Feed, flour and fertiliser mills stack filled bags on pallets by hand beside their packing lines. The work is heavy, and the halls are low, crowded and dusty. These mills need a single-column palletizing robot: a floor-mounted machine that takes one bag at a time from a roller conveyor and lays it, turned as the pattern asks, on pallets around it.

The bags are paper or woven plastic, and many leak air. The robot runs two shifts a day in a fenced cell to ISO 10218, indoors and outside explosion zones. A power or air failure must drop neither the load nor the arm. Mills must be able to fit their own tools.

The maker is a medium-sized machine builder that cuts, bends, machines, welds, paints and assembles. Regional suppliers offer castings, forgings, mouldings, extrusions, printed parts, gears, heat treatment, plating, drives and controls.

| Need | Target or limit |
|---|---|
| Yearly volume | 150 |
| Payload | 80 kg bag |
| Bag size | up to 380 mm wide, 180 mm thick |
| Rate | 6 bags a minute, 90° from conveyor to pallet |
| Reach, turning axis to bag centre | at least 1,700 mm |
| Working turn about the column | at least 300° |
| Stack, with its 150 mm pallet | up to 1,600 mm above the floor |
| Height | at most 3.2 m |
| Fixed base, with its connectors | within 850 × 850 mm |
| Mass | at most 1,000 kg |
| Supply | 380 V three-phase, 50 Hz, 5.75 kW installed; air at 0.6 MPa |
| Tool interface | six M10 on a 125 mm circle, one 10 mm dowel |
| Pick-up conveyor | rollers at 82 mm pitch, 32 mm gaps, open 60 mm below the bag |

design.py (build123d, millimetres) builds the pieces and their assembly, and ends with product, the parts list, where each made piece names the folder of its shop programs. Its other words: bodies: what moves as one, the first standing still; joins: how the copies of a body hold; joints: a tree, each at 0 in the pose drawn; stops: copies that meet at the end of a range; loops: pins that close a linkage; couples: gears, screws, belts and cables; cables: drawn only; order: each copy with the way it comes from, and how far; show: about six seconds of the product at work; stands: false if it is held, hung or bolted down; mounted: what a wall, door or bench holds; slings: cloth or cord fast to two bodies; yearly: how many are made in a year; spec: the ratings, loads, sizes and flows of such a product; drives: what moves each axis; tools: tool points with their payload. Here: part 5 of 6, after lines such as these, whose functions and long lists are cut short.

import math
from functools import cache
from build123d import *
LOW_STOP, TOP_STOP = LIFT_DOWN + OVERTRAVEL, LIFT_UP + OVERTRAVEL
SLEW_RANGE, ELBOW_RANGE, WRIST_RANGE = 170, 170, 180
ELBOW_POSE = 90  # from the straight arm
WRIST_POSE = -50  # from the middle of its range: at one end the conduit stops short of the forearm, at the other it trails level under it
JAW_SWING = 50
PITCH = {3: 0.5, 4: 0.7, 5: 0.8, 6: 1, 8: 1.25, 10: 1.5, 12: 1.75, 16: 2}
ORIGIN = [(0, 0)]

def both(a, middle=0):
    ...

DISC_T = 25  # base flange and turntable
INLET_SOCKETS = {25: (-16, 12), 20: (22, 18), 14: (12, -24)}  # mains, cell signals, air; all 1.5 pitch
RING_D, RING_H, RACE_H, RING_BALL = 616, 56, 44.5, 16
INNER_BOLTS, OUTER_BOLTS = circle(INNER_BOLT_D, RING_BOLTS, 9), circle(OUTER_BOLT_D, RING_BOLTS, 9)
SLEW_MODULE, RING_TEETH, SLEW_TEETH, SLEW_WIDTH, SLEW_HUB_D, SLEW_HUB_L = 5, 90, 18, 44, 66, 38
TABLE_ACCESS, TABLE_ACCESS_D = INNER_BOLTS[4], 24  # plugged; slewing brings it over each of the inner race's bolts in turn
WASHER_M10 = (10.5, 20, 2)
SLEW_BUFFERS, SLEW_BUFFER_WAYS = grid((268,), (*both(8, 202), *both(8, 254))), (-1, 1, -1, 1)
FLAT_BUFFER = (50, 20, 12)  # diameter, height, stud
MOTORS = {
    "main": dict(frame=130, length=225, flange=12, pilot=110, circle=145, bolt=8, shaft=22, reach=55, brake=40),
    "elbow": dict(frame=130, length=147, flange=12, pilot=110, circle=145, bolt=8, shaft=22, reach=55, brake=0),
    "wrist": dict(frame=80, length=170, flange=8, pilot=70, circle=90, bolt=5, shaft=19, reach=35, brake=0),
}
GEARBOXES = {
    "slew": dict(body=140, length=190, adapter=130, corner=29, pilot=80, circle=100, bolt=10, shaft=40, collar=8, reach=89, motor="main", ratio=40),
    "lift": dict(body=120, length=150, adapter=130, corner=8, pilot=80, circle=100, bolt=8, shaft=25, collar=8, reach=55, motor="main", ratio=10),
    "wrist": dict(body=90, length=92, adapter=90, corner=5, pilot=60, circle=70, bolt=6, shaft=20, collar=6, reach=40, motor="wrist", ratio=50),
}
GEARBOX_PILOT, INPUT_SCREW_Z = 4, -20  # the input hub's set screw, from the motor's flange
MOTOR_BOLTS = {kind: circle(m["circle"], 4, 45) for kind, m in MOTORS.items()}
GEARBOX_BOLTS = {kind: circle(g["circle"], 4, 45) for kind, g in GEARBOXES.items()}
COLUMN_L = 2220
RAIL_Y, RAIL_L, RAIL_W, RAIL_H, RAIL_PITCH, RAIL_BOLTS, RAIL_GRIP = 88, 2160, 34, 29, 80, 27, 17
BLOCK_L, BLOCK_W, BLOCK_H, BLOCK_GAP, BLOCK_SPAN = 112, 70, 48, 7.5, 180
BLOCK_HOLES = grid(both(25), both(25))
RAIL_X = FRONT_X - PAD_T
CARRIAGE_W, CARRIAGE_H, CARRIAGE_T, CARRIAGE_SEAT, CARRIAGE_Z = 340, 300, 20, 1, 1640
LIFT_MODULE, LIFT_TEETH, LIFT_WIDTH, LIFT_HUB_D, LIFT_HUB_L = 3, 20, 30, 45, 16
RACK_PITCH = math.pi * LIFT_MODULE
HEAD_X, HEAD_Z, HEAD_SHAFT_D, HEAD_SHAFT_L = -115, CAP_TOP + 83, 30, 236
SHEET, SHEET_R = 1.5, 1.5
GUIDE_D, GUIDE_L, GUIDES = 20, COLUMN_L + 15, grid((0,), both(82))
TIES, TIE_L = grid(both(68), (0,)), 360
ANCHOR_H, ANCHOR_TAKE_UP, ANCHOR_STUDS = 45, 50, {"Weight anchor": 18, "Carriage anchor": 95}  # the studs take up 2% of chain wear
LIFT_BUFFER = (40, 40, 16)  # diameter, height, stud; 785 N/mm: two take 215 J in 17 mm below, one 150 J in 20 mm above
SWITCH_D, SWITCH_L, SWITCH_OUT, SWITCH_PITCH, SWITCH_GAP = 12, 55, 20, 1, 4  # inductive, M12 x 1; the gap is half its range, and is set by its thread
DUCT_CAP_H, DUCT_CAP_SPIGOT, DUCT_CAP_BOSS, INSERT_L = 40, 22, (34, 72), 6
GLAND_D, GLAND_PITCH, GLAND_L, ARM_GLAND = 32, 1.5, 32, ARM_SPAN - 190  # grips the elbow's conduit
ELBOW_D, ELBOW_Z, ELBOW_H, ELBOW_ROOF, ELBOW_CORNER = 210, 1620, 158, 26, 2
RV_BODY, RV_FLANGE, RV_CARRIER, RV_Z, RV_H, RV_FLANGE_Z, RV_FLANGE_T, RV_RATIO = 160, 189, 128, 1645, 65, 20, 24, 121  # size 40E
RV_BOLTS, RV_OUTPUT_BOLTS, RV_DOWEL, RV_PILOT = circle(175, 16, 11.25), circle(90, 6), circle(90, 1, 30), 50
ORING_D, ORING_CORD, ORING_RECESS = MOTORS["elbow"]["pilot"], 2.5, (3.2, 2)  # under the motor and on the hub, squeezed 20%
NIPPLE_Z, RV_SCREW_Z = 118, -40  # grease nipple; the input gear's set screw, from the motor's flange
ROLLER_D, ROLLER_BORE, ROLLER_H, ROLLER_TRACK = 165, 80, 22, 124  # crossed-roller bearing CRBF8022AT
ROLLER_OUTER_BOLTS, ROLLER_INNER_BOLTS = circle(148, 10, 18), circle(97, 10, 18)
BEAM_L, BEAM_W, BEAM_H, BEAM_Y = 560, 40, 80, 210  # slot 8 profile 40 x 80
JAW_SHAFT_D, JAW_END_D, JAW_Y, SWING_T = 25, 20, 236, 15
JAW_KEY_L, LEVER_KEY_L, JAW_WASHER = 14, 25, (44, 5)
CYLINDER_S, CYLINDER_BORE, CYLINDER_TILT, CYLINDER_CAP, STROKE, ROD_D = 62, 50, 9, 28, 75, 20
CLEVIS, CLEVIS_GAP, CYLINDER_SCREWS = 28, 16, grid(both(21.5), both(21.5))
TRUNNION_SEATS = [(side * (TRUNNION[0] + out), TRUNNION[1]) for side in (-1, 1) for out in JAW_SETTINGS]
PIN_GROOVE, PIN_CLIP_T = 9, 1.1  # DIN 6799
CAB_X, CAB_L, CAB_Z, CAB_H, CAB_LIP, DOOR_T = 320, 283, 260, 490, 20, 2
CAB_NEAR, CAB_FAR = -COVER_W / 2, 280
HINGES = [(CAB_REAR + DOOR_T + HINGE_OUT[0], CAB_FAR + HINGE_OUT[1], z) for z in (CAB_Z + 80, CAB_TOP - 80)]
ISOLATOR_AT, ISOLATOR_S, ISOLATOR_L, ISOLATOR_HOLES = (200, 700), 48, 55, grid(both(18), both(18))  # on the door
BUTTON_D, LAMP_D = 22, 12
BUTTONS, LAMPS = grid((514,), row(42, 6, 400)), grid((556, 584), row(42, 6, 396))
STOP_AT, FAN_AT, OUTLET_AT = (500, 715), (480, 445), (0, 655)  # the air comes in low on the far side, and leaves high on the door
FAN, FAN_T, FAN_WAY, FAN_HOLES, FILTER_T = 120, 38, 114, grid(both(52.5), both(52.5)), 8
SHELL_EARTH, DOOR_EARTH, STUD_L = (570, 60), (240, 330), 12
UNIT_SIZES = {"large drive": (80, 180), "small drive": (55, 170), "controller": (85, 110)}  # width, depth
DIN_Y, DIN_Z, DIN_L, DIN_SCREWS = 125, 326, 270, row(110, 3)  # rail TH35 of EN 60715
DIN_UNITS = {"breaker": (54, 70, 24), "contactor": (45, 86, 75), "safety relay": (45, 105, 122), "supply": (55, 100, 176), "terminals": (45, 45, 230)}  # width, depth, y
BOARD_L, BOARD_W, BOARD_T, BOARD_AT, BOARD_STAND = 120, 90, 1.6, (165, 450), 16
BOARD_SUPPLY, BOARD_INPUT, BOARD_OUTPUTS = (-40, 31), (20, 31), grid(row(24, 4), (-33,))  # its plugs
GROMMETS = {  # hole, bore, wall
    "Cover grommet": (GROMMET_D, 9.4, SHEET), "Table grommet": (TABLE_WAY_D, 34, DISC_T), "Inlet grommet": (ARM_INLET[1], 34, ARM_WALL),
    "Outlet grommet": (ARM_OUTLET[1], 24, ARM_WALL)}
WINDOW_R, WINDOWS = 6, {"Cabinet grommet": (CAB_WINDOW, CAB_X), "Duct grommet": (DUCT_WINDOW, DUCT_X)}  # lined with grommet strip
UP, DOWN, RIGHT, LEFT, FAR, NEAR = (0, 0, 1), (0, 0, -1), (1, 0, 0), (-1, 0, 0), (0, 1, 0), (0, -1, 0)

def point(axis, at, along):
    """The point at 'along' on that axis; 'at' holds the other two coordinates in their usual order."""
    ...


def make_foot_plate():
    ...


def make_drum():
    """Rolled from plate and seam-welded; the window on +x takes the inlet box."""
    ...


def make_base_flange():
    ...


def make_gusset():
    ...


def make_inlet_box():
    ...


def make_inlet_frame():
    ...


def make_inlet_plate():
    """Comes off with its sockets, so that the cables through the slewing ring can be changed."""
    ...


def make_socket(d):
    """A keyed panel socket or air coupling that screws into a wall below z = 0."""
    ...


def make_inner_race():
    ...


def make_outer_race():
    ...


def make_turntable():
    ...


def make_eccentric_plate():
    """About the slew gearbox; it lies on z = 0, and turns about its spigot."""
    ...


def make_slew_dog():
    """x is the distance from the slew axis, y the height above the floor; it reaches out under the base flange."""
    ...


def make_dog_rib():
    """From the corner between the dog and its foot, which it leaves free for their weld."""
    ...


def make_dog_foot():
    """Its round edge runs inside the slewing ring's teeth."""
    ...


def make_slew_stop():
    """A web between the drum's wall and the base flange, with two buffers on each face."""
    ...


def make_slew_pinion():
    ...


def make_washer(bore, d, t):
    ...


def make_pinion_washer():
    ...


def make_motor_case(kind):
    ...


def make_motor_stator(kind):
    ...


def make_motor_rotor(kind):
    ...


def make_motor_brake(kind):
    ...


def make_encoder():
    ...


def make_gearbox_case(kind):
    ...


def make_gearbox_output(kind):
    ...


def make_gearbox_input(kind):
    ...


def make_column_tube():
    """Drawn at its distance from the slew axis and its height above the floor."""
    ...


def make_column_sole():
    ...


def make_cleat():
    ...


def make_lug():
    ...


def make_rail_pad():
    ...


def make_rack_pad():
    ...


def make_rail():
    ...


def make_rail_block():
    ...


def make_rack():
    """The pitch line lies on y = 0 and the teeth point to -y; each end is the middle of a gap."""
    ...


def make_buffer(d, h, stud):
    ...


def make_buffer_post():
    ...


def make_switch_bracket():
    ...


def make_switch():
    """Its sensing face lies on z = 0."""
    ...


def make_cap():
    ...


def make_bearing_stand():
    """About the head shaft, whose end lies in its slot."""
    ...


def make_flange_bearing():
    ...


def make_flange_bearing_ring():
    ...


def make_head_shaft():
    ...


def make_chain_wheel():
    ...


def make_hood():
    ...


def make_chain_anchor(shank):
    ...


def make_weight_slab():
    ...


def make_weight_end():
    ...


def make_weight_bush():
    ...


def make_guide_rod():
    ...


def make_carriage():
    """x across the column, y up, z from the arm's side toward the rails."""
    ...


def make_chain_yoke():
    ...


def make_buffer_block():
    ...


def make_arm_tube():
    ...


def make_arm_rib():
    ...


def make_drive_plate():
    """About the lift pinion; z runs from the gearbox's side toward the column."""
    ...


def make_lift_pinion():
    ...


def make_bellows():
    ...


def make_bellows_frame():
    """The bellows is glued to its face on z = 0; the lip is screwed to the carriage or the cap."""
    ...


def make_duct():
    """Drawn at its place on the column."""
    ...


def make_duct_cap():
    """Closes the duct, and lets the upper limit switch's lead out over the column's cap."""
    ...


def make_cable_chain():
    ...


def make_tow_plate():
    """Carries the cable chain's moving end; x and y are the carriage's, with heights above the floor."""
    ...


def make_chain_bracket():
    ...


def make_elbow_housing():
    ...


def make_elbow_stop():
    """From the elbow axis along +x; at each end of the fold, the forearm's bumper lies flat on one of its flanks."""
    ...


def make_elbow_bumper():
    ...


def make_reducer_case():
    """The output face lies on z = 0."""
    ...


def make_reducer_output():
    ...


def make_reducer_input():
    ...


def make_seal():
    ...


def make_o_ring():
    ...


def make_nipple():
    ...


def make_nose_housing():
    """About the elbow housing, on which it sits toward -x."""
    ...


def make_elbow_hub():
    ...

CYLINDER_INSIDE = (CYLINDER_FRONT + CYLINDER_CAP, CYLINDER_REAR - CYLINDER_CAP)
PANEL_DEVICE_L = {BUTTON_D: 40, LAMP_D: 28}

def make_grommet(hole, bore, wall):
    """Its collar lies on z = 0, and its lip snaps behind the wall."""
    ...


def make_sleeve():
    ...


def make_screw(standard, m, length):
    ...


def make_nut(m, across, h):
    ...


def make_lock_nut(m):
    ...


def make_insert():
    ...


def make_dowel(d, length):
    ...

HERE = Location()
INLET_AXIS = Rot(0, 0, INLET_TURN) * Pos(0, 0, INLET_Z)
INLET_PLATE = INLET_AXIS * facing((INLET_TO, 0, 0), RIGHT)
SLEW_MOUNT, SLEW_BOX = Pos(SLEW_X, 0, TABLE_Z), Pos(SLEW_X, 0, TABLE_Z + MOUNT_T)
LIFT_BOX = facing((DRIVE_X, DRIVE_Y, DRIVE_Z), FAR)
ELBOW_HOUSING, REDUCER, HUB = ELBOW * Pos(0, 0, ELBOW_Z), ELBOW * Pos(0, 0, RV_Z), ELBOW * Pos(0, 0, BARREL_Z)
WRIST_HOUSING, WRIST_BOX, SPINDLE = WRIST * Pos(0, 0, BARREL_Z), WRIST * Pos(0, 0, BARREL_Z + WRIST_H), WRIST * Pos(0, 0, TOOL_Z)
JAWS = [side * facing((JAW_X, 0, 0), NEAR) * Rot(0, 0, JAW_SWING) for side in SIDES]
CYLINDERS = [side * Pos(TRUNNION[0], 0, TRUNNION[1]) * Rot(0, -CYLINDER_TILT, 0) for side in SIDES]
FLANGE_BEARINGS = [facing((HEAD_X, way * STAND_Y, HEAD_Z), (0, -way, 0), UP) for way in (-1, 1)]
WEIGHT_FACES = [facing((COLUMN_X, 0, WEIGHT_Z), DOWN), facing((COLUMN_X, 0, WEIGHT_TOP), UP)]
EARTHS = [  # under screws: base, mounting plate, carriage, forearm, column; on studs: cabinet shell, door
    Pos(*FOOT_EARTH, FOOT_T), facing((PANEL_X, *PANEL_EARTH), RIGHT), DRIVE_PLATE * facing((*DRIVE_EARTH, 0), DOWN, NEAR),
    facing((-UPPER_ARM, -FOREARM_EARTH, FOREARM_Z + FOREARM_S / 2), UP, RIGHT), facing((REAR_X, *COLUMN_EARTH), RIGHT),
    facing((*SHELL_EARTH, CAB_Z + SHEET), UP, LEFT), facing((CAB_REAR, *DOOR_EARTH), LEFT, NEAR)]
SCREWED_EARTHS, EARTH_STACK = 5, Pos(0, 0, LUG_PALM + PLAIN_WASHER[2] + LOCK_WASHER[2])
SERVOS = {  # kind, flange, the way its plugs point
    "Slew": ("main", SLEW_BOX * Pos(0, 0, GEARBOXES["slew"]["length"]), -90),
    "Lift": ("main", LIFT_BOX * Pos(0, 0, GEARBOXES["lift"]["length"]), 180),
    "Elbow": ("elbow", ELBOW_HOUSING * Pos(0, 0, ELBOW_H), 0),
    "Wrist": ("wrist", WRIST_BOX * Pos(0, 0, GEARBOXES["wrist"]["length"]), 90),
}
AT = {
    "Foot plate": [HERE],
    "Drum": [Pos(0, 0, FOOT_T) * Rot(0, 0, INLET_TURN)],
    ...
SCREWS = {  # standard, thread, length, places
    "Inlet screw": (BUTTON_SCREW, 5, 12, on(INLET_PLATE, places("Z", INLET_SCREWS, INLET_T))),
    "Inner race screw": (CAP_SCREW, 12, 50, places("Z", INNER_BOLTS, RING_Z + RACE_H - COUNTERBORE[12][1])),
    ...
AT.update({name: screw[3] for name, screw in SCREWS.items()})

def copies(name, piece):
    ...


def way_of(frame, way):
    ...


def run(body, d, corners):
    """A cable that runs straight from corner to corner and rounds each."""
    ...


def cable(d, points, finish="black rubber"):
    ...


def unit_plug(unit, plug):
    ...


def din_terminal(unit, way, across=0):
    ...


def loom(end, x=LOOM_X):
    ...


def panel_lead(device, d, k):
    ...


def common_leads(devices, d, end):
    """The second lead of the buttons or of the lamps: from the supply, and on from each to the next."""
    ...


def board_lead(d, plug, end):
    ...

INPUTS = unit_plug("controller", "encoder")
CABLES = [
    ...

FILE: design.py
    cable(4, run("column", 4, [(STOP_AT[0], CAB_FAR - PANEL_DEVICE_L[BUTTON_D], STOP_AT[1]), (STOP_AT[0], 126, STOP_AT[1]), (535, 126, STOP_AT[1]),
                               *loom(din_terminal("safety relay", 1, 4), 535)[::-1]]), "yellow plastic"),
    *[cable(2, run("column", 2, [(FAN_AT[0], CAB_FAR - SHEET - FAN_T, FAN_AT[1]), (FAN_AT[0], end[1], FAN_AT[1]), (FAN_AT[0], *end[1:]), end]), finish)
      for end, finish in ((din_terminal("supply", 1, 18), "red plastic"), (din_terminal("supply", -1, 22), "blue plastic"))],
    board_lead(4, BOARD_SUPPLY, din_terminal("safety relay", 1, 8)),
    board_lead(4, BOARD_INPUT, unit_plug("controller", "resistor")),
    *[board_lead(3, BOARD_INPUT, unit_plug(unit, "safety")) for unit in ("slew", "lift")],  # the drives' brake outputs
    *[board_lead(4, plug, end) for plug, end in zip(BOARD_OUTPUTS, (unit_plug("slew", "motor"), unit_plug("lift", "motor"), INPUTS, INPUTS))],
    *[panel_lead(at, BUTTON_D, k) for k, at in enumerate(BUTTONS)],
    *[panel_lead(at, LAMP_D, k) for k, at in enumerate(LAMPS)],
    *common_leads(BUTTONS, BUTTON_D, din_terminal("supply", -1, -10)),
    *common_leads(LAMPS[:6] + LAMPS[:5:-1], LAMP_D, din_terminal("supply", -1, -18)),
]


# ======== The product
RED, GREY, SLATE, PALE, BLACK, YELLOW, BRASS = "#d8341f paint", "#65686a paint", "#70787c paint", "#a0a294 paint", "#141414 paint", "#e0c050 paint", "#cf8a2e paint"
S235, S355, DC01, C45 = "mild steel S235", "structural steel S355", "steel DC01", "steel C45"
MADE = {  # material, finish
    "Foot plate": (S235, "#b4afa4 paint"), "Drum": (S235, BLACK), "Base flange": (S235, BLACK), "Gusset": (S235, BLACK), "Inlet box": (S235, BLACK), "Inlet frame": (S235, BLACK), "Inlet plate": (S235, BLACK),
    "Turntable": (S235, BLACK), "Slew pinion": ("case-hardening steel 16MnCr5", "steel"), "Pinion washer": (S235, "blackened steel"),
    "Column tube": (S235, GREY), "Column sole": (S235, BLACK), "Cleat": (S235, GREY), "Hoisting lug": (S235, GREY), "Rail pad": (S235, GREY), "Rack pad": (S235, GREY),
    "Switch bracket": (S235, YELLOW), "Cap": (S235, YELLOW), "Bearing stand": (S235, YELLOW), "Head shaft": (C45, "blackened steel"), "Chain wheel": (C45, "blackened steel"),
    "Hood": ("galvanised steel DX51D", "zinc steel"), "Weight end": (S235, GREY), "Weight slab": (S235, GREY), "Weight bush": ("acetal (POM)", "white plastic"),
    "Guide rod": ("hardened shaft steel", "steel"), "Carriage": (S235, RED), "Chain yoke": (S235, RED), "Arm tube": (S235, RED), "Arm rib": (S235, RED), "Drive plate": (S235, RED),
    "Lift pinion": ("case-hardening steel 16MnCr5", "steel"), "Bellows frame": (DC01, BLACK), "Duct": (DC01, RED), "Duct cap": ("PA12", "black plastic"),
    "Tow plate": (S235, BLACK), "Chain bracket": (S235, GREY), "Elbow housing": (S235, RED), "Nose housing": ("PA12", "#c08a28 plastic"), "Elbow hub": (S235, RED), "Hub cover": (DC01, RED),
    "Forearm tube": (S235, RED), "Hose bracket": (S235, BLACK), "Wrist housing": (S235, RED), "Wrist spindle": (C45, "blackened steel"),
    "Gripper plate": (S235, "#d8bc78 paint"), "Beam": ("aluminium 6063-T6", "#e2e4e2 aluminium"), "Jaw shaft": (C45, "blackened steel"), "Swing arm": (S355, BRASS), "Jaw washer": (S235, "blackened steel"),
    "Jaw lever": (S355, BLACK), "Tine bar": ("aluminium 6061-T6", "aluminium"), "Side rod": ("aluminium 6061-T6", "aluminium"), "Tine": ("stainless steel 304", "stainless steel"),
    "Cheek": (S235, "zinc steel"), "Clevis pin": (C45, "blackened steel"),
    "Cabinet bracket": (S235, SLATE), "Cabinet shell": (DC01, PALE), "Button side": (DC01, PALE), "Fan side": (DC01, PALE), "Cabinet door": (DC01, PALE), "Mounting plate": (S235, "zinc steel"),
    "Relay board": ("FR4", "green plastic"), "Cover side": (DC01, SLATE), "Cover top": (DC01, SLATE),
    "Far cover side": (DC01, SLATE), "Eccentric plate": (S235, "blackened steel"), "Slew dog": (S355, BLACK), "Dog foot": (S355, BLACK), "Slew stop": (S355, BLACK),
    "Buffer post": (S235, YELLOW), "Buffer block": (S235, RED), "Elbow stop": (S235, RED), "Wrist rim": (S235, RED), "Dog rib": (S355, BLACK),
}


def threads(axis, points, d, a, b, male=False, pitch=None):
    return [{"male": male, "d": d, "pitch": pitch or PITCH[d], "from": point(axis, p, a), "to": point(axis, p, b)} for p in points]


def bought(name, grams, finish="steel", material="steel", tapped=()):
    return {"bought": name, "grams": grams, "finish": finish, "material": material, **({"threads": list(tapped)} if tapped else {})}


def servo(axis, name, grams):
    """grams: case, stator, rotor, encoder and, if it has one, brake."""
    parts = (("case", "#181818 paint", "aluminium"), ("stator", "copper", "copper"), ("rotor", "steel", "steel"), ("encoder", "green plastic", "PBT-GF30"), ("brake", "blackened steel", "steel"))
    return {f"{axis} motor {part}": bought(name, g, finish, material) for (part, finish, material), g in zip(parts, grams)}


def hub_thread(motor_kind, z):
    shaft = MOTORS[motor_kind]["shaft"]
    return threads("Y", [(0, z)], 5, shaft, shaft / 2)


def gearbox(axis, grams):
    g = GEARBOXES[axis.lower()]
    name, bolt = f"planetary gearbox, size {g['body']}, {g['ratio']}:1", MOTORS[g["motor"]]["bolt"]
    case = threads("Z", MOTOR_BOLTS[g["motor"]], bolt, g["length"], g["length"] - 2.5 * bolt)
    case += threads("Z", GEARBOX_BOLTS[axis.lower()], g["bolt"], 0, 2.25 * g["bolt"])
    return {f"{axis} gearbox case": bought(name, grams[0], "aluminium", tapped=case),
            f"{axis} gearbox output": bought(name, grams[1], tapped=threads("Z", ORIGIN, 12, -g["reach"], 28 - g["reach"]) if axis == "Slew" else ()),
            f"{axis} gearbox input": bought(name, grams[2], tapped=hub_thread(g["motor"], g["length"] + INPUT_SCREW_Z))}


def buffer(size, grams):
    d, h, stud = size
    return bought(f"polyurethane buffer {d} x {h}, stud M8", grams, "#b8a050 plastic", "TPU", threads("Z", ORIGIN, 8, 0, -stud, True))


def panel_device(name, grams, d, finish):
    return bought(name, grams, finish, "PC", threads("Z", ORIGIN, d, 0, -16, True, 1))


SLEWING_RING = "slewing ring 616 x 442 x 56, four-point ball bearing, sealed, 90 internal teeth of module 5"
MAIN_MOTOR = "AC servo motor 380 V 2 kW, 6.4 N m, 3000 rpm, flange 130, with 24 V spring brake of {} N m and absolute encoder"
REDUCER_NAME = "cycloidal reducer, size 40E, 121:1, with angular-contact main bearings"
ROLLER_NAME = "crossed-roller bearing CRBF8022AT, 80 x 165 x 22, sealed"
CYLINDER_NAME = "pneumatic cylinder, bore 50, stroke 75, with end lock of 1340 N when retracted, trunnion, rod clevis, flow controls and two reed switches"
VALVE_NAME = "5/2 double-solenoid valve G1/4, 24 V 3 W, on a manifold with inlet check valve and silencers"
SWITCH = bought("inductive proximity switch M12, 24 V PNP, 8 mm", 40, "chrome", "brass", threads("Z", ORIGIN, SWITCH_D, 0, SWITCH_L - 8, True, SWITCH_PITCH))
BOUGHT = {
    **{piece: bought(name, grams, "chrome", "brass", threads("Z", ORIGIN, d, 0, -12, True, 1.5)) for d, (piece, name, grams) in zip(INLET_SOCKETS, (
        ("Mains socket", "power panel socket M25, 5 poles, 630 V 30 A, with cord grip", 90), ("Signal socket", "signal panel socket M20, 17 poles, 60 V, with cord grip", 55), ("Air coupling", "air bulkhead coupling M14 for 8 mm tube", 25)))},
    "Inner race": bought(SLEWING_RING, 23500, "blackened steel"),
    "Outer race": bought(SLEWING_RING, 20500, BLACK, tapped=threads("Z", OUTER_BOLTS, 12, RING_H, RING_H - 28)),
    **servo("Slew", MAIN_MOTOR.format(8), (2300, 3500, 2000, 100, 1100)),  # 1600 N m at the joint: the brake never asks more of the gears than the drive does
    **servo("Lift", MAIN_MOTOR.format(16), (2300, 3500, 2000, 100, 1300)),
    **servo("Elbow", "AC servo motor 380 V 1 kW, 3.2 N m, 3000 rpm, flange 130, with shaft seal and absolute encoder", (2000, 2500, 1400, 100)),
    **servo("Wrist", "AC servo motor 380 V 750 W, 2.4 N m, 3000 rpm, flange 80, with absolute encoder", (800, 1300, 700, 100)),
    **gearbox("Slew", (11500, 5900, 600)), **gearbox("Lift", (5200, 2400, 400)), **gearbox("Wrist", (2500, 850, 250)),
    "Rail": bought("linear guide rail HGR35 x 2160", 13600, "#6a625c steel"),
    "Rail block": bought("linear guide block HGL35CA, sealed, dynamic rating 64.6 kN", 1250, "blackened steel", tapped=threads("Z", BLOCK_HOLES, 8, BLOCK_H, BLOCK_H - 13)),
    "Rack": bought("rack, module 3, 30 x 29 x 1998, hardened and ground", 11700, "blackened steel"),
    "Low buffer": buffer(LIFT_BUFFER, 90), "Top buffer": buffer(LIFT_BUFFER, 90), "Slew buffer": buffer(FLAT_BUFFER, 80), "Weight buffer": buffer(FLAT_BUFFER, 80),
    "Elbow bumper": bought("polyurethane bumper 80 x 40 x 12, cast round a steel bar that takes its screws", 120, "#b8a050 plastic", "TPU"),
    "Table plug": bought(f"rubber blanking plug for a {TABLE_ACCESS_D} mm hole", 15, "black rubber", "rubber NBR"),
    "Limit switch": SWITCH, "Elbow switch": SWITCH,
    "Flange bearing": bought("flange bearing UCF206", 800, "#3c4a3c paint", "cast iron"),
    "Flange bearing ring": bought("flange bearing UCF206", 300, tapped=threads("X", [(0, 35)], 6, HEAD_SHAFT_D / 2 + 7, HEAD_SHAFT_D / 2)),
    **{name: bought(f"leaf chain anchor LH1022, stud M12 x {stud}", 75 + stud, "blackened steel", tapped=threads("Z", ORIGIN, 12, 0, -stud, True)) for name, stud in ANCHOR_STUDS.items()},
    "Bellows": bought("way cover bellows 314 x 81, 29 folds 38 deep, coated fabric, 60 to 1970 long", 1800, "#18181a fabric", "fabric"),
    "Cable chain": bought("cable chain 25 x 57, pitch 45, R100, 29 links, with end connectors and tie combs", 1500, "#101010 plastic", "PA6"),
    "Elbow reducer case": bought(REDUCER_NAME, 3300, "blackened steel"),
    "Elbow reducer output": bought(REDUCER_NAME, 5400, tapped=threads("Z", RV_OUTPUT_BOLTS, 12, 0, 24)),
    "Elbow reducer input": bought(REDUCER_NAME, 600, tapped=hub_thread("elbow", ELBOW_Z + ELBOW_H + RV_SCREW_Z - RV_Z)),
    "Elbow seal": bought("radial shaft seal 160 x 190 x 15, DIN 3760", 190, "black rubber", "rubber NBR"),
    "Grease nipple": bought("grease nipple DIN 71412 M6", 4, "zinc steel", tapped=threads("Z", ORIGIN, 6, 0, -6, True)),
    "Wrist bearing outer": bought(ROLLER_NAME, 1380),
    "Wrist bearing inner": bought(ROLLER_NAME, 1230, tapped=threads("Z", ROLLER_INNER_BOLTS, 5, 0, ROLLER_H)),
    **{f"{place} slot nut": bought(f"slot nut, slot 8, M{m}", 20, "zinc steel", tapped=threads("Z", ORIGIN, m, -0.6, -11)) for place, m in (("Upper", 8), ("Lower", 8), ("Front", 5))},
    "Pillow block": bought("pillow block bearing UCP205", 600, BRASS, "cast iron"),
    "Pillow block ring": bought("pillow block bearing UCP205", 200, tapped=threads("X", [(0, 19)], 6, JAW_SHAFT_D / 2 + 7, JAW_SHAFT_D / 2)),
    "Pillow block washer": bought("heavy washer DIN 7349 for M8", 9, "zinc steel"),
    "Arm key": bought(f"parallel key DIN 6885 AB 6 x 6 x {JAW_KEY_L}", 4), "Lever key": bought(f"parallel key DIN 6885 A 8 x 7 x {LEVER_KEY_L}", 10),
    "Lever bush": bought("wrapped plain bush 12 x 14 x 15, PTFE-lined", 5),
    "Trunnion bush": bought("flanged sintered bronze bush 16 x 20 x 12", 11, "bronze", "sintered bronze"),
    "Cylinder barrel": bought(CYLINDER_NAME, 980, "aluminium", "aluminium", threads("X", CYLINDER_SCREWS, 5, CYLINDER_INSIDE[1], CYLINDER_INSIDE[1] - 16)),
    "Cylinder cap": bought(CYLINDER_NAME, 250, "#202224 paint", "aluminium"), "Cylinder rod": bought(CYLINDER_NAME, 700, "chrome"),
    "Valve": bought(VALVE_NAME, 280, "#eeeeea paint", "aluminium"), "Valve coils": bought(VALVE_NAME, 160, "black plastic", "PA6-GF30"),
    "Large drive": bought("servo drive 380 V 3 kW, 8.4 A, 21 A peak, with two-channel safe torque off and brake output", 1900, "#303438 plastic", "PC-ABS V0"),
    "Small drive": bought("servo drive 380 V 1 kW, 3.5 A, 11 A peak, with two-channel safe torque off", 1300, "#303438 plastic", "PC-ABS V0"),
    "Controller": bought("motion PLC 24 V 12 W, four axes, 32 inputs and outputs", 700, "#c8ccd0 plastic", "PC-ABS V0"),
    "DIN rail": bought(f"DIN rail TH35 x {DIN_L}", 80, "zinc steel"),
    **{piece: bought(name, grams, finish, "PC-ABS V0") for piece, name, grams, finish in (
        ("Breaker", "circuit breaker 3 poles, 400 V C16", 330, "white plastic"), ("Contactor", "contactor 3 poles, 400 V 25 A, coil 24 V, with mirror contact", 380, "dark grey plastic"),
        ("Safety relay", "safety relay 24 V, two channels, with instant and delayed contacts", 300, "yellow plastic"), ("Supply", "power supply 24 V 4 A", 420, "#4060a0 plastic"),
        ("Terminals", "terminal block with earth clamp, 8 ways, 600 V 32 A", 120, "grey plastic"))},
    "Push button": panel_device("push button 22 mm, 24 V", 25, BUTTON_D, "#8a4050 plastic"),
    "Stop button": panel_device("emergency stop button 22 mm, two break contacts, 24 V", 45, BUTTON_D, "red plastic"),
    "Lamp": panel_device("indicator lamp 12 mm, 24 V 0.3 W", 8, LAMP_D, "#701828 plastic"),
    "Button nut": bought("ring nut M22 x 1", 3, "black plastic", "PA6", threads("Z", ORIGIN, BUTTON_D, 0, 6, pitch=1)),
    "Isolator": bought("main switch-disconnector 3 poles, 400 V 25 A, for door mounting, with terminal shrouds", 150, "dark grey plastic", "PA6-GF30 V0", threads("Z", ISOLATOR_HOLES, 4, 0, -10)),
    "Isolator handle": bought("padlockable rotary handle 64 x 64", 60, "red plastic", "PA6-GF30"),
    "Hinge pin": bought("weld-on lift-off hinge 12 x 60, pin half", 48, PALE), "Hinge socket": bought("weld-on lift-off hinge 12 x 60, socket half", 33, PALE),
    "Fan": bought("fan 120 x 38, 24 V 10 W, 220 m3/h in free air", 300, "black plastic", "PBT-GF30", threads("Z", FAN_HOLES, 4, 0, FAN_T)),
    "Fan filter": bought("filter guard for a 120 mm fan, with mat", 60, "black plastic", "ABS V0"),
    **{name: bought(f"rubber grommet for a {hole} mm hole in a {wall} mm wall", round(hole * (wall + 7) / 50), "black rubber", "rubber EPDM") for name, (hole, _, wall) in GROMMETS.items()},
    **{name: bought("rubber grommet strip for 1.5 mm sheet, cut to length", 5, "black rubber", "rubber EPDM") for name in WINDOWS},
    "Cable entry": bought("split cable entry frame with grommets and strain relief, two rows", 60, "black plastic", "PA6-GF30"),
    "Conduit gland": bought("conduit gland M32 for 28.5 mm corrugated conduit", 20, "black plastic", "PA6", threads("Z", ORIGIN, GLAND_D, 0, -10, True, GLAND_PITCH)),
    "Conduit clip": bought("conduit clip for 21.2 mm corrugated conduit", 5, "black plastic", "PA6"),
    "Earth lug": bought("ring cable lug M5, 6 mm2", 3, "tin", "copper"),
    "Earth lock washer": bought("toothed lock washer DIN 6798 A for M5", 0.3, "zinc steel"),
    "Sleeve": bought("flanged steel compression sleeve 6.6 x 9 x 50", 13, "zinc steel"),
    "Braking resistor": bought("braking resistor 50 ohm 1000 W in an aluminium case, with thermal cut-out", 4200, "#e0e0e6 aluminium", "aluminium"),
}
STANDARD = {
    **{name: f"{standard} M{m}x{length}" for name, (standard, m, length, _) in SCREWS.items()},
    "Limit switch nut": "ISO4035 M12x1", "Elbow switch nut": "ISO4035 M12x1", "Lamp nut": "ISO4035 M12x1", "Anchor nut": "ISO4032 M12", "Jam nut": "ISO4035 M12",
    "Cheek nut": "ISO7040 M8", "Bearing washer": "ISO7089 M10", "Eccentric washer": "ISO7089 M10", "Tie nut": "ISO7040 M16", "Earth washer": "ISO7089 M5", "Earth nut": "ISO4032 M5", "Earth stud": f"STUD M5x{STUD_L}",
    "Tie rod": f"ROD M16x{TIE_L}", "Drive dowel": "ISO2338 8x30", "Sole dowel": "ISO2338 12x40", "Hub dowel": "ISO2338 10x24", "Tool dowel": "ISO2338 10x20",
    "Elbow O-ring": f"ORING {ORING_D}x{ORING_CORD}", "Pin clip": f"DIN6799 {PIN_GROOVE}", "Insert": f"INSERT M4x{INSERT_L}",
    "Door nut": "CLINCH M4", "Outlet nut": "CLINCH M4", "Cover nut": "CLINCH M5", "Board standoff": f"STANDOFF M3x{BOARD_STAND}",
}
BRIGHT = ("Outer race screw", "Beam screw", "Cheek screw", "Shaft end screw", "Swing arm screw")  # zinc-plated


def every(*pieces):
    """All copies of these pieces; a name with a number stands for itself."""
    return [f"{name}-{k + 1}" if name in AT else name for name in pieces for k in range(len(AT.get(name, [0])))]


def share(k, *pieces):
    """The first (0) or the second (1) half of the copies: in the gripper, those on the right or on the left."""
    return [copy for name in pieces for n in [len(AT[name]) // 2] for copy in every(name)[k * n:(k + 1) * n]]

def motor(axis, *parts):
    return [f"{axis} motor {part}" for part in parts or ("case", "stator", "rotor", "encoder", "brake") if f"{axis} motor {part}" in AT]


def motor_fixed(axis):
    return motor(axis, "case", "stator", "encoder", "brake", "screw")


def earth_stack(k):
    """The copies that make up earth point k, from the metal outward."""
    return [f"Earth {part}-{k}" for part in ("lug", "washer", "lock washer")] + [f"Earth screw-{k}" if k <= SCREWED_EARTHS else f"Earth nut-{k - SCREWED_EARTHS}"]


JAW_PIECES = ("Jaw shaft", "Arm key", "Lever key", "Swing arm", "Jaw washer", "Jaw lever", "Lever bush", "Tine bar", "Side rod", "Tine", "Pillow block ring",
              "Ring set screw", "Lever set screw", "Shaft end screw", "Swing arm screw", "Tine screw")
HANDS = ("right", "left")
MOVING = {
    "slew pinion": every("Slew pinion", "Slew gearbox output", "Pinion washer", "Pinion screw"),
    "slew rotor": every("Slew motor rotor", "Slew gearbox input", "Slew input screw"),
    "head shaft": every("Head shaft", "Chain wheel", "Flange bearing ring", "Head set screw", "Wheel set screw"),
    "counterweight": every("Weight end", "Weight slab", "Weight bush", "Tie rod", "Tie nut", "Weight anchor"),
    "carriage": every("Carriage", "Rail block", "Block screw", "Chain yoke", "Buffer block", "Elbow stop", "Carriage anchor", "Jam nut", "Anchor nut", "Arm tube", "Arm rib", "Drive plate", "Drive dowel", "Drive plate screw",
                      "Lift gearbox case", "Lift gearbox screw", *motor_fixed("Lift"), "Bellows", "Bellows frame-1", "Frame screw-1", "Frame screw-2", "Tow plate", "Tow plate screw",
                      "Cable chain screw-1", "Cable chain screw-2", "Elbow housing", "Elbow reducer case", "Reducer screw", "Elbow seal", "Elbow O-ring-1", "Grease nipple-1", "Grease plug",
                      *motor_fixed("Elbow"), "Nose housing", "Sleeve", "Nose screw", "Elbow switch", "Elbow switch nut",
                      "Inlet grommet", "Outlet grommet", "Conduit gland-1", *earth_stack(3)),
    "lift pinion": every("Lift pinion", "Lift gearbox output", "Pinion set screw"),
    "lift rotor": every("Lift motor rotor", "Lift gearbox input", "Lift input screw"),
    "elbow rotor": every("Elbow motor rotor", "Elbow reducer input", "Elbow input screw"),
    "forearm": every("Forearm tube", "Elbow hub", "Elbow reducer output", "Hub dowel", "Hub screw", "Hub cover", "Hub cover screw", "Hose bracket", "Hose bracket screw", "Wrist housing",
                     "Wrist rim", "Elbow bumper", "Bumper screw", "Wrist plug", "Wrist bearing outer", "Wrist bearing screw", "Wrist gearbox case", "Wrist gearbox screw", *motor_fixed("Wrist"), "Elbow O-ring-2", "Conduit gland-2", *earth_stack(4),
                     "Conduit clip-2", "Clip screw-2"),
    "wrist rotor": every("Wrist motor rotor", "Wrist gearbox input", "Wrist input screw"),
    "gripper": every("Wrist spindle", "Wrist bearing inner", "Wrist gearbox output", "Spindle screw", "Clamp screw", "Tool dowel", "Tool screw", "Gripper plate", "Beam", "Beam screw", "Upper slot nut",
                     "Lower slot nut", "Front slot nut", "Pillow block", "Pillow block washer", "Pillow block screw", "Cheek", "Cheek screw", "Cheek nut", "Trunnion bush",
                     "Valve", "Valve coils", "Valve screw", "Conduit clip-1", "Clip screw-1"),
    **{f"{hand} jaw": share(k, *JAW_PIECES) for k, hand in enumerate(HANDS)},
    **{f"{hand} cylinder": share(k, "Cylinder barrel", "Cylinder cap", "Cylinder screw") for k, hand in enumerate(HANDS)},
    **{f"{hand} rod": share(k, "Cylinder rod", "Clevis pin", "Pin clip") for k, hand in enumerate(HANDS)},
}
BASE = every("Foot plate", "Drum", "Base flange", "Gusset", "Inlet box", "Inlet frame", "Inlet plate", "Inlet screw", "Mains socket", "Signal socket", "Air coupling", "Inner race", "Inner race screw",
             "Slew stop", "Slew buffer", *earth_stack(1))
BODIES = {"base": BASE, "column": [copy for copy in every(*AT) if copy not in BASE and not any(copy in body for body in MOVING.values())], **MOVING}


def joined(kind, host, *pieces):
    return [[copy, host, kind] for copy in every(*pieces)]


JOINS = [  # welds are MAG fillets; the cabinet and the cover are TIG corner seams
    *joined("weld", "Drum-1", "Foot plate", "Base flange", "Gusset", "Inlet box"), *joined("weld", "Foot plate-1", "Gusset"), *joined("weld", "Inlet box-1", "Inlet frame"),
    *joined("weld", "Slew stop-1", "Drum", "Base flange"), *joined("weld", "Dog foot-1", "Slew dog", "Dog rib"), *joined("weld", "Slew dog-1", "Dog rib"),
    *joined("weld", "Column tube-1", "Column sole", "Hoisting lug", "Rail pad", "Rack pad"),
    *joined("weld", "Carriage-1", "Arm tube", "Arm rib", "Chain yoke", "Buffer block"), *joined("weld", "Arm tube-1", "Arm rib", "Elbow housing", "Elbow stop"),
    *joined("weld", "Forearm tube-1", "Elbow hub", "Wrist housing"), *joined("weld", "Wrist housing-1", "Wrist rim"),
    *joined("weld", "Cabinet shell-1", "Button side", "Fan side"), *joined("weld", "Cover top-1", "Cover side", "Far cover side"),
    *joined("weld", "Fan side-1", "Hinge pin"), *joined("weld", "Cabinet door-1", "Hinge socket"),
    *joined("clamp", "Wrist gearbox output-1", "Wrist spindle"),
    *[[bush, f"Weight end-{k // 2 + 1}", kind] for k, bush in enumerate(every("Weight bush")) for kind in ("press", "snap")],
    *[[bush, f"Cheek-{k // len(TRUNNION_SEATS) + 1}", "press"] for k, bush in enumerate(every("Trunnion bush"))],
    *[[f"Lever bush-{k}", f"Jaw lever-{k}", "press"] for k in (1, 2)],
    *joined("press", "Turntable-1", "Sole dowel"), *joined("press", "Carriage-1", "Drive dowel"), *joined("press", "Elbow hub-1", "Hub dowel"), *joined("press", "Wrist spindle-1", "Tool dowel"),
    *joined("press", "Elbow housing-1", "Elbow seal"), *joined("press", "Cabinet shell-1", "Door nut", "Earth stud-1"), *joined("press", "Cabinet door-1", "Outlet nut", "Earth stud-2"),
    *joined("press", "Button side-1", "Cover nut"), *joined("press", "Mounting plate-1", "Board standoff"),
    *joined("press", "Duct cap-1", "Insert"),  # it is melted in
    *joined("glue", "Bellows-1", "Bellows frame"),
    *joined("snap", "DIN rail-1", *(kind.capitalize() for kind in DIN_UNITS)),
    *joined("snap", "Cover side-1", "Cover grommet"),
    *joined("snap", "Turntable-1", "Table grommet", "Table plug"), *joined("snap", "Arm tube-1", "Inlet grommet", "Outlet grommet"),
    *joined("snap", "Cabinet shell-1", "Cabinet grommet"), *joined("snap", "Duct-1", "Duct grommet"),
    *[[f"Pin clip-{k}", f"Clevis pin-{k}", "snap"] for k in (1, 2)],
]


def hinge(name, parent, body, frame, way=UP, **more):
    return {"name": name, "type": "hinge", "on": parent, "moves": body, "at": list(frame.position), "axis": list(way_of(frame, way)), **more}


def slide(name, parent, body, frame, way, travel):
    return {**hinge(name, parent, body, frame, way), "type": "slide", "range": travel}


JOINTS = [
    hinge("slew", "base", "column", AT["Inner race"][0] * Pos(0, 0, RING_H / 2), range=both(SLEW_RANGE)),
    hinge("slew pinion", "column", "slew pinion", SLEW_BOX), hinge("slew rotor", "column", "slew rotor", SERVOS["Slew"][1]),
    slide("lift", "column", "carriage", Pos(RAIL_X - RAIL_H / 2, 0, CARRIAGE_Z), UP, [-LOW_STOP, TOP_STOP]),
    hinge("lift pinion", "carriage", "lift pinion", LIFT_BOX), hinge("lift rotor", "carriage", "lift rotor", SERVOS["Lift"][1]),
    hinge("head shaft", "column", "head shaft", AT["Head shaft"][0]),
    slide("counterweight", "column", "counterweight", WEIGHT_FACES[1], UP, [-TOP_STOP, LOW_STOP]),
    # Folded near its ends, the arm brings the gripper to the column and to the conduit under the arm: the controller bars those poses
    hinge("elbow", "carriage", "forearm", REDUCER, range=both(ELBOW_RANGE, -ELBOW_POSE)), hinge("elbow rotor", "carriage", "elbow rotor", SERVOS["Elbow"][1]),
    hinge("wrist", "forearm", "gripper", WRIST_HOUSING, range=both(WRIST_RANGE, -WRIST_POSE)), hinge("wrist rotor", "forearm", "wrist rotor", SERVOS["Wrist"][1]),
    *[joint for k, hand in enumerate(HANDS) for joint in (
        hinge(f"{hand} jaw", "gripper", f"{hand} jaw", JAWS[k], DOWN, range=[0, JAW_SWING]),
        hinge(f"{hand} cylinder", "gripper", f"{hand} cylinder", CYLINDERS[k], FAR, range=[-1, 18]),
        slide(f"{hand} rod", f"{hand} cylinder", f"{hand} rod", CYLINDERS[k], RIGHT, [0, STROKE]))],
]


def geared(axis, output, ratio, unit="gearbox"):
    return {"follows": f"{axis.lower()} rotor", "drive": output, "ratio": ratio, "between": [f"{axis} {unit} input-1", f"{axis} {unit} output-1"], "unit": True}


COUPLES = [
    {"follows": "slew pinion", "drive": "slew", "ratio": -RING_TEETH / SLEW_TEETH, "between": ["Slew pinion-1", "Inner race-1"]},
    geared("Slew", "slew pinion", GEARBOXES["slew"]["ratio"]),
    {"follows": "lift pinion", "drive": "lift", "ratio": 360 / (RACK_PITCH * LIFT_TEETH), "between": ["Lift pinion-1", "Rack-1"]},
    geared("Lift", "lift pinion", GEARBOXES["lift"]["ratio"]),
    {"follows": "counterweight", "drive": "lift", "ratio": -1, "cable": True},  # by the two leaf chains
    geared("Elbow", "elbow", RV_RATIO, "reducer"),
    geared("Wrist", "wrist", GEARBOXES["wrist"]["ratio"]),
]


def put(pieces, way=None, travel=0, frame=HERE):
    """One step: these pieces, copies or groups come from that way."""
    step = {"put": every(*([pieces] if isinstance(pieces, str) else pieces))}
    return {**step, "from": list(way_of(frame, way)), "travel": travel} if way else step


def put_round(pieces, *moves):
    """One step whose way in has corners: the straight moves from its place outward."""
    return {**put(pieces), "path": moves}


def along_z(name, travel, way=1, some=None):
    """Steps for the copies of a piece that come along their own z: one step for each direction."""
    steps = {}
    for copy, place in zip(every(name), AT[name]):
        if some is None or copy in some:
            steps.setdefault(tuple(round(way * v, 6) for v in way_of(place, UP)), []).append(copy)
    return [put(group, direction, travel) for direction, group in steps.items()]


def drive_in(*names, some=None):
    return [step for name in names for step in along_z(name, SCREWS[name][2] + 15, some=some)]


def one_by_one(name, way, travel):
    return [put(copy, way, travel) for copy in every(name)]


def group(name, steps, way, travel, frame=HERE):
    return [{"group": name, "steps": steps}, put(f"@{name}", way, travel, frame)]


def fit_motor(axis):
    return [put(motor(axis), UP, 70, SERVOS[axis][1]), *drive_in(f"{axis} motor screw"), *along_z(f"{axis} input screw", 110)]


def fit_earth(k):
    return [put(copy, UP, 20, EARTHS[k - 1]) for copy in earth_stack(k)]


def fit_cheek(k, way):
    mine = share(k, "Trunnion bush", "Cheek screw")
    return [*group(f"cheek {k + 1}", [put(share(k, "Cheek")), *along_z("Trunnion bush", 15, some=mine)], way, 30),
            *drive_in("Cheek screw", some=mine), put(share(k, "Cheek nut"), DOWN, 20)]


def fit_stand(k, way):
    mine = share(k, "Bearing washer", "Flange bearing screw")
    return group(f"stand {k + 1}", [put(share(k, "Bearing stand")), put(share(k, "Flange bearing", "Flange bearing ring"), UP, 20, FLANGE_BEARINGS[k]),
                                    *along_z("Bearing washer", 30, some=mine), *drive_in("Flange bearing screw", some=mine)], way, 70)


def unit(name):
    return [f"{name} {part}" for part in ("case", "output", "input")]


def jaw_steps(k):
    frame, mine = JAWS[k], share(k, *JAW_PIECES)
    blocks, rings, arms = share(k, "Pillow block"), share(k, "Pillow block ring"), share(k, "Swing arm")
    return [
        put(share(k, "Jaw shaft")), put(share(k, "Lever key"), RIGHT, 15, frame), put(share(k, "Jaw lever"), UP, 270, frame), *drive_in("Lever set screw", some=mine),
        put(share(k, "Lever bush"), UP, 20, frame),
        put([blocks[0], rings[0]], UP, 80, frame), put([blocks[1], rings[1]], DOWN, 80, frame), *drive_in("Ring set screw", some=mine),
        put(share(k, "Arm key"), RIGHT, 15, frame), put(arms[0], DOWN, 25, frame), put(arms[1], UP, 25, frame), *along_z("Jaw washer", 10, some=mine), *drive_in("Shaft end screw", some=mine),
        put(share(k, "Tine bar", "Side rod"), RIGHT, 60, frame), *drive_in("Swing arm screw", some=mine), put(share(k, "Tine"), RIGHT, 20, frame), *drive_in("Tine screw", some=mine)]


ORDER = [
    put("Foot plate"), put("Drum", UP, 30), put("Inlet box", RIGHT, 40, INLET_AXIS), put("Inlet frame", RIGHT, 20, INLET_AXIS), put("Base flange", UP, 30), put("Gusset", UP, 100),
    put_round("Slew stop", (-120, 0, 0), (0, 0, 200)), *[put_round(copy, (0, way * 20, 0), (-120, 0, 0), (0, 0, 200)) for copy, way in zip(every("Slew buffer"), SLEW_BUFFER_WAYS)],
    *fit_earth(1), put("Inlet plate", UP, 20, INLET_PLATE), *drive_in("Inlet screw"), put(["Mains socket", "Signal socket", "Air coupling"], UP, 25, INLET_PLATE),
    put(["Inner race", "Outer race"], UP, 30), *drive_in("Inner race screw"),
    {"group": "turntable", "steps": [
        put("Turntable"), put("Sole dowel", UP, 30), put(["Table grommet", "Table plug"], UP, 35), put("Grease nipple-2", UP, 15),
        *group("dog", [put("Dog foot"), put("Slew dog", DOWN, 20), put("Dog rib", DOWN, 20)], DOWN, 20), *drive_in("Dog screw")]},
    put_round("@turntable", (0, 0, 10), (80, 0, 0), (0, 0, 210)), *drive_in("Outer race screw"),
    *group("slew drive", [
        put(unit("Slew gearbox")), put("Eccentric plate", DOWN, 100), *drive_in("Slew gearbox screw"),
        put("Slew pinion", DOWN, 95), put("Pinion washer", DOWN, 10), *drive_in("Pinion screw")], UP, 120),
    put("Eccentric washer", UP, 20), *drive_in("Eccentric screw"),
    *group("column", [
        put("Column tube"), put("Column sole", DOWN, 30), put("Rail pad", LEFT, 30), put("Rack pad", FAR, 30),
        put("Hoisting lug-1", NEAR, 30), put("Hoisting lug-2", FAR, 30),
        put("Rail", LEFT, 40), *drive_in("Rail screw"), put("Rail block", UP, 1170), put("Rack", FAR, 40), *drive_in("Rack screw"), put("Low buffer", UP, 20), *fit_earth(5),
        put("Weight buffer", UP, COLUMN_L + 20), put("Guide rod", UP, GUIDE_L + 10),
        *group("counterweight", [
            put("Weight end-1"), put(["Weight bush-1", "Weight bush-2"], DOWN, 30), *one_by_one("Weight slab", UP, 30), put("Weight end-2", UP, 30), put(["Weight bush-3", "Weight bush-4"], UP, 30),
            put("Tie rod", UP, TIE_L), *along_z("Tie nut", 30), put("Weight anchor", UP, 25)], UP, 1460),
        put("Cleat-2", UP, 40), *drive_in("Cleat screw", some=share(1, "Cleat screw")),
        *group("cap", [
            put("Cap"), put("Cleat-1", DOWN, 20), *drive_in("Cap screw", some=share(0, "Cap screw")), put("Buffer post", DOWN, 20), *drive_in("Post screw"), put("Top buffer", DOWN, 20),
            *group("head shaft", [
                put("Head shaft"), put("Chain wheel-1", NEAR, 120), put("Chain wheel-2", FAR, 120), *drive_in("Wheel set screw"), *fit_stand(0, NEAR), *fit_stand(1, FAR)], UP, 30),
            *drive_in("Stand screw", "Head set screw")], UP, 110),
        *drive_in("Cleat screw", some=share(0, "Cleat screw")), *drive_in("Cap screw", some=share(1, "Cap screw")), *drive_in("Guide rod screw"),
        put("Hood", UP, 190), *drive_in("Hood screw")], UP, 60),
    *drive_in("Sole screw"), *fit_motor("Slew"),
    *along_z("Switch bracket", 20), *drive_in("Switch bracket screw"), put("Limit switch", LEFT, 60), put("Limit switch nut", RIGHT, 40),
    *group("upper arm", [
        put("Carriage"), put(["Chain yoke", "Buffer block"], RIGHT, 30), put("Arm tube", LEFT, 30), put(["Arm rib", "Elbow stop"], DOWN, 30), put("Elbow housing", LEFT, 40),
        *along_z("Inlet grommet", 140), *along_z("Outlet grommet", 15), put("Conduit gland-1", UP, 15),
        put("Drive dowel", FAR, 25), *[step for k in (1, 2) for step in group(f"anchor {k}", [put(f"Carriage anchor-{k}"), put(f"Jam nut-{k}", DOWN, 60)], UP, 70)],
        put("Anchor nut", DOWN, 30), put("Tow plate", RIGHT, 20), *drive_in("Tow plate screw"),
        put(["Elbow reducer case", "Elbow reducer output"], DOWN, 160), *drive_in("Reducer screw"), put("Elbow seal", DOWN, 30), put("Elbow O-ring-1", UP, 10),
        *group("elbow motor", [put(motor("Elbow")), put("Elbow reducer input", DOWN, 60), *drive_in("Elbow input screw")], UP, 135), *drive_in("Elbow motor screw"),
        put("Grease nipple-1", FAR, 15), *drive_in("Grease plug"),
        *group("nose", [put("Nose housing"), put("Sleeve", LEFT, 70), put("Elbow switch nut-2", RIGHT, 80), put("Elbow switch", DOWN, 70), put("Elbow switch nut-1", DOWN, 25)], LEFT, 30),
        *drive_in("Nose screw")], LEFT, 80),
    *drive_in("Block screw"),
    *group("lift drive", [
        put(unit("Lift gearbox")), put("Lift pinion", NEAR, 60), *drive_in("Pinion set screw"), put("Drive plate", NEAR, 70), *drive_in("Lift gearbox screw")], FAR, 70),
    *drive_in("Drive plate screw"), *fit_earth(3), *fit_motor("Lift"),
    *group("bellows", [put("Bellows"), put("Bellows frame-1", DOWN, 20), put("Bellows frame-2", UP, 20)], LEFT, 100), *drive_in("Frame screw"),
    *group("forearm", [
        put("Forearm tube"), put("Elbow hub", FAR, 40), put("Wrist housing", NEAR, 40), put("Wrist rim", DOWN, 15), put("Hub dowel", UP, 20), put("Elbow O-ring-2", UP, 20),
        put(unit("Wrist gearbox"), UP, 50), *drive_in("Wrist gearbox screw"), put(["Wrist bearing outer", "Wrist bearing inner"], DOWN, 30), *drive_in("Wrist bearing screw"),
        *group("spindle", [put("Wrist spindle"), *drive_in("Clamp screw")], DOWN, 130), *drive_in("Spindle screw"),
        *drive_in("Wrist plug"),  # once the clamp has been tightened through their holes
        put("Tool dowel", DOWN, 20), *fit_earth(4), put("Elbow bumper", UP, 20), *drive_in("Bumper screw"),
        *group("hose bracket", [put("Hose bracket"), put("Conduit clip-2", DOWN, 20), *drive_in("Clip screw", some=["Clip screw-2"])], UP, 20),
        *drive_in("Hose bracket screw"), put("Conduit gland-2", FAR, 15), *fit_motor("Wrist")], DOWN, 60),
    *drive_in("Hub screw"), put("Hub cover", DOWN, 20), *drive_in("Hub cover screw"),
    *group("gripper", [
        put("Gripper plate"), *fit_cheek(0, DOWN),
        *[step for k, hand in enumerate(HANDS) for step in group(f"{hand} cylinder", [
            put(share(k, "Cylinder barrel", "Cylinder cap", "Cylinder rod")), *drive_in("Cylinder screw", some=share(k, "Cylinder screw"))], NEAR, 30)],
        *fit_cheek(1, NEAR), put("Beam", DOWN, 20), put(["Upper slot nut", "Lower slot nut", "Front slot nut"], RIGHT, BEAM_L), *drive_in("Beam screw"),
        *[step for k, hand in enumerate(HANDS) for step in group(f"{hand} jaw", jaw_steps(k), DOWN, 120)], *along_z("Pillow block washer", 60), *drive_in("Pillow block screw"),
        *along_z("Clevis pin", 40, -1), put("Pin clip", DOWN, 25), put(["Valve", "Valve coils"], NEAR, 20), *drive_in("Valve screw"),
        put("Conduit clip-1", NEAR, 20), *drive_in("Clip screw", some=["Clip screw-1"])], DOWN, 40),
    *drive_in("Tool screw"),
    *group("cabinet", [
        put("Cabinet shell"), put("Door nut", LEFT, 10), put("Earth stud-1", DOWN, 15),
        *group("button side", [put("Button side"), put("Cover nut", FAR, 10)], NEAR, 20), put("Fan side", FAR, 20), put("Hinge pin", FAR, 20), *fit_earth(6), put("Cabinet grommet", LEFT, 10),
        *group("mounting plate", [
            put("Mounting plate"), put("Board standoff", LEFT, 20), *fit_earth(2), put("DIN rail", RIGHT, 15), *drive_in("DIN rail screw"), put([kind.capitalize() for kind in DIN_UNITS], RIGHT, 20),
            put([kind.capitalize() for kind in UNIT_SIZES], RIGHT, 20), *drive_in("Unit screw"), put("Relay board", RIGHT, 15), *drive_in("Board screw")], RIGHT, 300),
        put("Cabinet bracket", LEFT, 20), *drive_in("Cabinet screw"), put_round("Fan", (0, -3, 0), (CAB_L, 0, 0)), put("Fan filter-1", FAR, 15), *drive_in("Fan screw"),
        put(["Push button", "Lamp"], NEAR, 50), put("Stop button", FAR, 50), *along_z("Button nut", 45), *along_z("Lamp nut", 35),
        {"group": "door", "steps": [
            put("Cabinet door"), put(["Hinge socket", "Earth stud-2"], RIGHT, 20), put("Outlet nut", LEFT, 10), *fit_earth(7), put("Fan filter-2", RIGHT, 15), *drive_in("Outlet screw"),
            put("Isolator", LEFT, 25), put("Isolator handle", RIGHT, 25), *drive_in("Isolator screw")]},
        {**put("@door", UP, 30), "turn": {"at": HINGES[0], "axis": UP, "angle": 100}}, *drive_in("Door screw")], UP, 40),
    *drive_in("Bracket screw"),
    put("Cable entry", UP, 70), *drive_in("Entry screw"),
    *group("cover", [put("Cover top"), put("Cover side", NEAR, 20), put("Far cover side", FAR, 20), *along_z("Cover grommet", 12)], UP, 500), *drive_in("Cover screw"),
    put("Braking resistor", UP, 30), *drive_in("Resistor screw"),
    put("Chain bracket", NEAR, 20), *drive_in("Chain bracket screw"), put("Cable chain", NEAR, 100), put_round("Cable chain screw", (15, 0, 0), (0, 0, 40), (0, -100, 0)),
    *group("duct", [put("Duct"), put("Duct grommet", LEFT, 10), *group("duct cap", [put("Duct cap"), put("Insert", RIGHT, 12)], UP, 30), *drive_in("Duct cap screw")], RIGHT, 90), *drive_in("Duct screw"),
]

if __name__ == "__main__":
    assembly = Compound(children=[
        *copies("Foot plate", make_foot_plate()),  # Foot plate
        *copies("Drum", make_drum()),  # Drum
        *copies("Base flange", make_base_flange()),  # Base flange
        *copies("Gusset", make_gusset()),  # Gusset
        *copies("Inlet box", make_inlet_box()),  # Inlet box
        *copies("Inlet frame", make_inlet_frame()),  # Inlet frame
        *copies("Inlet plate", make_inlet_plate()),  # Inlet plate
        *copies("Mains socket", make_socket(25)),  # Mains socket
        *copies("Signal socket", make_socket(20)),  # Signal socket
        *copies("Air coupling", make_socket(14)),  # Air coupling
        *copies("Inner race", make_inner_race()),  # Inner race
        *copies("Outer race", make_outer_race()),  # Outer race
        *copies("Turntable", make_turntable()),  # Turntable
        *copies("Table plug", make_grommet(TABLE_ACCESS_D, 0, DISC_T)),  # Table plug
        *copies("Slew dog", make_slew_dog()),  # Slew dog
        *copies("Dog rib", make_dog_rib()),  # Dog rib
        *copies("Dog foot", make_dog_foot()),  # Dog foot
        *copies("Slew stop", make_slew_stop()),  # Slew stop
        *copies("Slew buffer", make_buffer(*FLAT_BUFFER)),  # Slew buffer
        *copies("Eccentric plate", make_eccentric_plate()),  # Eccentric plate
        *copies("Eccentric washer", make_washer(*WASHER_M10)),  # Eccentric washer
        *copies("Slew pinion", make_slew_pinion()),  # Slew pinion
        *copies("Pinion washer", make_pinion_washer()),  # Pinion washer
        *copies("Slew gearbox case", make_gearbox_case("slew")),  # Slew gearbox case
        *copies("Slew gearbox output", make_gearbox_output("slew")),  # Slew gearbox output
        *copies("Slew gearbox input", make_gearbox_input("slew")),  # Slew gearbox input
        *copies("Lift gearbox case", make_gearbox_case("lift")),  # Lift gearbox case
        *copies("Lift gearbox output", make_gearbox_output("lift")),  # Lift gearbox output
        *copies("Lift gearbox input", make_gearbox_input("lift")),  # Lift gearbox input
        *copies("Wrist gearbox case", make_gearbox_case("wrist")),  # Wrist gearbox case
        *copies("Wrist gearbox output", make_gearbox_output("wrist")),  # Wrist gearbox output
        *copies("Wrist gearbox input", make_gearbox_input("wrist")),  # Wrist gearbox input
        *copies("Slew motor case", make_motor_case("main")),  # Slew motor case
        *copies("Lift motor case", make_motor_case("main")),  # Lift motor case
        *copies("Elbow motor case", make_motor_case("elbow")),  # Elbow motor case
        *copies("Wrist motor case", make_motor_case("wrist")),  # Wrist motor case
        *copies("Slew motor stator", make_motor_stator("main")),  # Slew motor stator
        *copies("Slew motor rotor", make_motor_rotor("main")),  # Slew motor rotor
        *copies("Lift motor stator", make_motor_stator("main")),  # Lift motor stator
        *copies("Lift motor rotor", make_motor_rotor("main")),  # Lift motor rotor
        *copies("Elbow motor stator", make_motor_stator("elbow")),  # Elbow motor stator
        *copies("Elbow motor rotor", make_motor_rotor("elbow")),  # Elbow motor rotor
        *copies("Wrist motor stator", make_motor_stator("wrist")),  # Wrist motor stator
        *copies("Wrist motor rotor", make_motor_rotor("wrist")),  # Wrist motor rotor
        *copies("Slew motor brake", make_motor_brake("main")),  # Slew motor brake
        *copies("Lift motor brake", make_motor_brake("main")),  # Lift motor brake
        *copies("Slew motor encoder", make_encoder()),  # Slew motor encoder
        *copies("Lift motor encoder", make_encoder()),  # Lift motor encoder
        *copies("Elbow motor encoder", make_encoder()),  # Elbow motor encoder
        *copies("Wrist motor encoder", make_encoder()),  # Wrist motor encoder
        *copies("Column tube", make_column_tube()),  # Column tube
        *copies("Column sole", make_column_sole()),  # Column sole
        *copies("Cleat", make_cleat()),  # Cleat
        *copies("Hoisting lug", make_lug()),  # Hoisting lug
        *copies("Rail pad", make_rail_pad()),  # Rail pad
        *copies("Rack pad", make_rack_pad()),  # Rack pad
        *copies("Rail", make_rail()),  # Rail
        *copies("Rail block", make_rail_block()),  # Rail block
        *copies("Rack", make_rack()),  # Rack
        *copies("Low buffer", make_buffer(*LIFT_BUFFER)),  # Low buffer
        *copies("Top buffer", make_buffer(*LIFT_BUFFER)),  # Top buffer
        *copies("Buffer post", make_buffer_post()),  # Buffer post
        *copies("Weight buffer", make_buffer(*FLAT_BUFFER)),  # Weight buffer
        *copies("Switch bracket", make_switch_bracket()),  # Switch bracket
        *copies("Limit switch", make_switch()),  # Limit switch
        *copies("Limit switch nut", make_nut(12, 18, 6)),  # Limit switch nut
        *copies("Cap", make_cap()),  # Cap
        *copies("Bearing stand", make_bearing_stand()),  # Bearing stand
        *copies("Flange bearing", make_flange_bearing()),  # Flange bearing
        *copies("Flange bearing ring", make_flange_bearing_ring()),  # Flange bearing ring
        *copies("Bearing washer", make_washer(*WASHER_M10)),  # Bearing washer
        *copies("Head shaft", make_head_shaft()),  # Head shaft
        *copies("Chain wheel", make_chain_wheel()),  # Chain wheel
        *copies("Hood", make_hood()),  # Hood
        *copies("Weight end", make_weight_end()),  # Weight end
        *copies("Weight slab", make_weight_slab()),  # Weight slab
        *copies("Weight bush", make_weight_bush()),  # Weight bush
        *copies("Tie rod", make_screw("ROD", 16, TIE_L)),  # Tie rod
        *copies("Tie nut", make_lock_nut(16)),  # Tie nut
        *copies("Weight anchor", make_chain_anchor(ANCHOR_STUDS["Weight anchor"])),  # Weight anchor
        *copies("Guide rod", make_guide_rod()),  # Guide rod
        *copies("Carriage", make_carriage()),  # Carriage
        *copies("Chain yoke", make_chain_yoke()),  # Chain yoke
        *copies("Buffer block", make_buffer_block()),  # Buffer block
        *copies("Carriage anchor", make_chain_anchor(ANCHOR_STUDS["Carriage anchor"])),  # Carriage anchor
        *copies("Jam nut", make_nut(12, 18, 6)),  # Jam nut
        *copies("Anchor nut", make_nut(12, 18, 10.8)),  # Anchor nut
        *copies("Arm tube", make_arm_tube()),  # Arm tube
        *copies("Arm rib", make_arm_rib()),  # Arm rib
        *copies("Elbow stop", make_elbow_stop()),  # Elbow stop
        *copies("Elbow bumper", make_elbow_bumper()),  # Elbow bumper
        *copies("Drive plate", make_drive_plate()),  # Drive plate
        *copies("Drive dowel", make_dowel(8, 30)),  # Drive dowel
        *copies("Sole dowel", make_dowel(12, 40)),  # Sole dowel
        *copies("Lift pinion", make_lift_pinion()),  # Lift pinion
        *copies("Bellows", make_bellows()),  # Bellows
        *copies("Bellows frame", make_bellows_frame()),  # Bellows frame
        *copies("Duct", make_duct()),  # Duct
        *copies("Duct cap", make_duct_cap()),  # Duct cap
        *copies("Insert", make_insert()),  # Insert
        *copies("Cable chain", make_cable_chain()),  # Cable chain
        *copies("Tow plate", make_tow_plate()),  # Tow plate
        *copies("Chain bracket", make_chain_bracket()),  # Chain bracket
        *copies("Elbow housing", make_elbow_housing()),  # Elbow housing
        *copies("Elbow reducer case", make_reducer_case()),  # Elbow reducer case
        *copies("Elbow reducer output", make_reducer_output()),  # Elbow reducer output
        *copies("Elbow reducer input", make_reducer_input()),  # Elbow reducer input
        *copies("Elbow seal", make_seal()),  # Elbow seal
        *copies("Elbow O-ring", make_o_ring()),  # Elbow O-ring
        *copies("Grease nipple", make_nipple()),  # Grease nipple
        *copies("Nose housing", make_nose_housing()),  # Nose housing
        *copies("Sleeve", make_sleeve()),  # Sleeve
        *copies("Elbow switch", make_switch()),  # Elbow switch
        *copies("Elbow switch nut", make_nut(12, 18, 6)),  # Elbow switch nut
        *copies("Elbow hub", make_elbow_hub()),  # Elbow hub
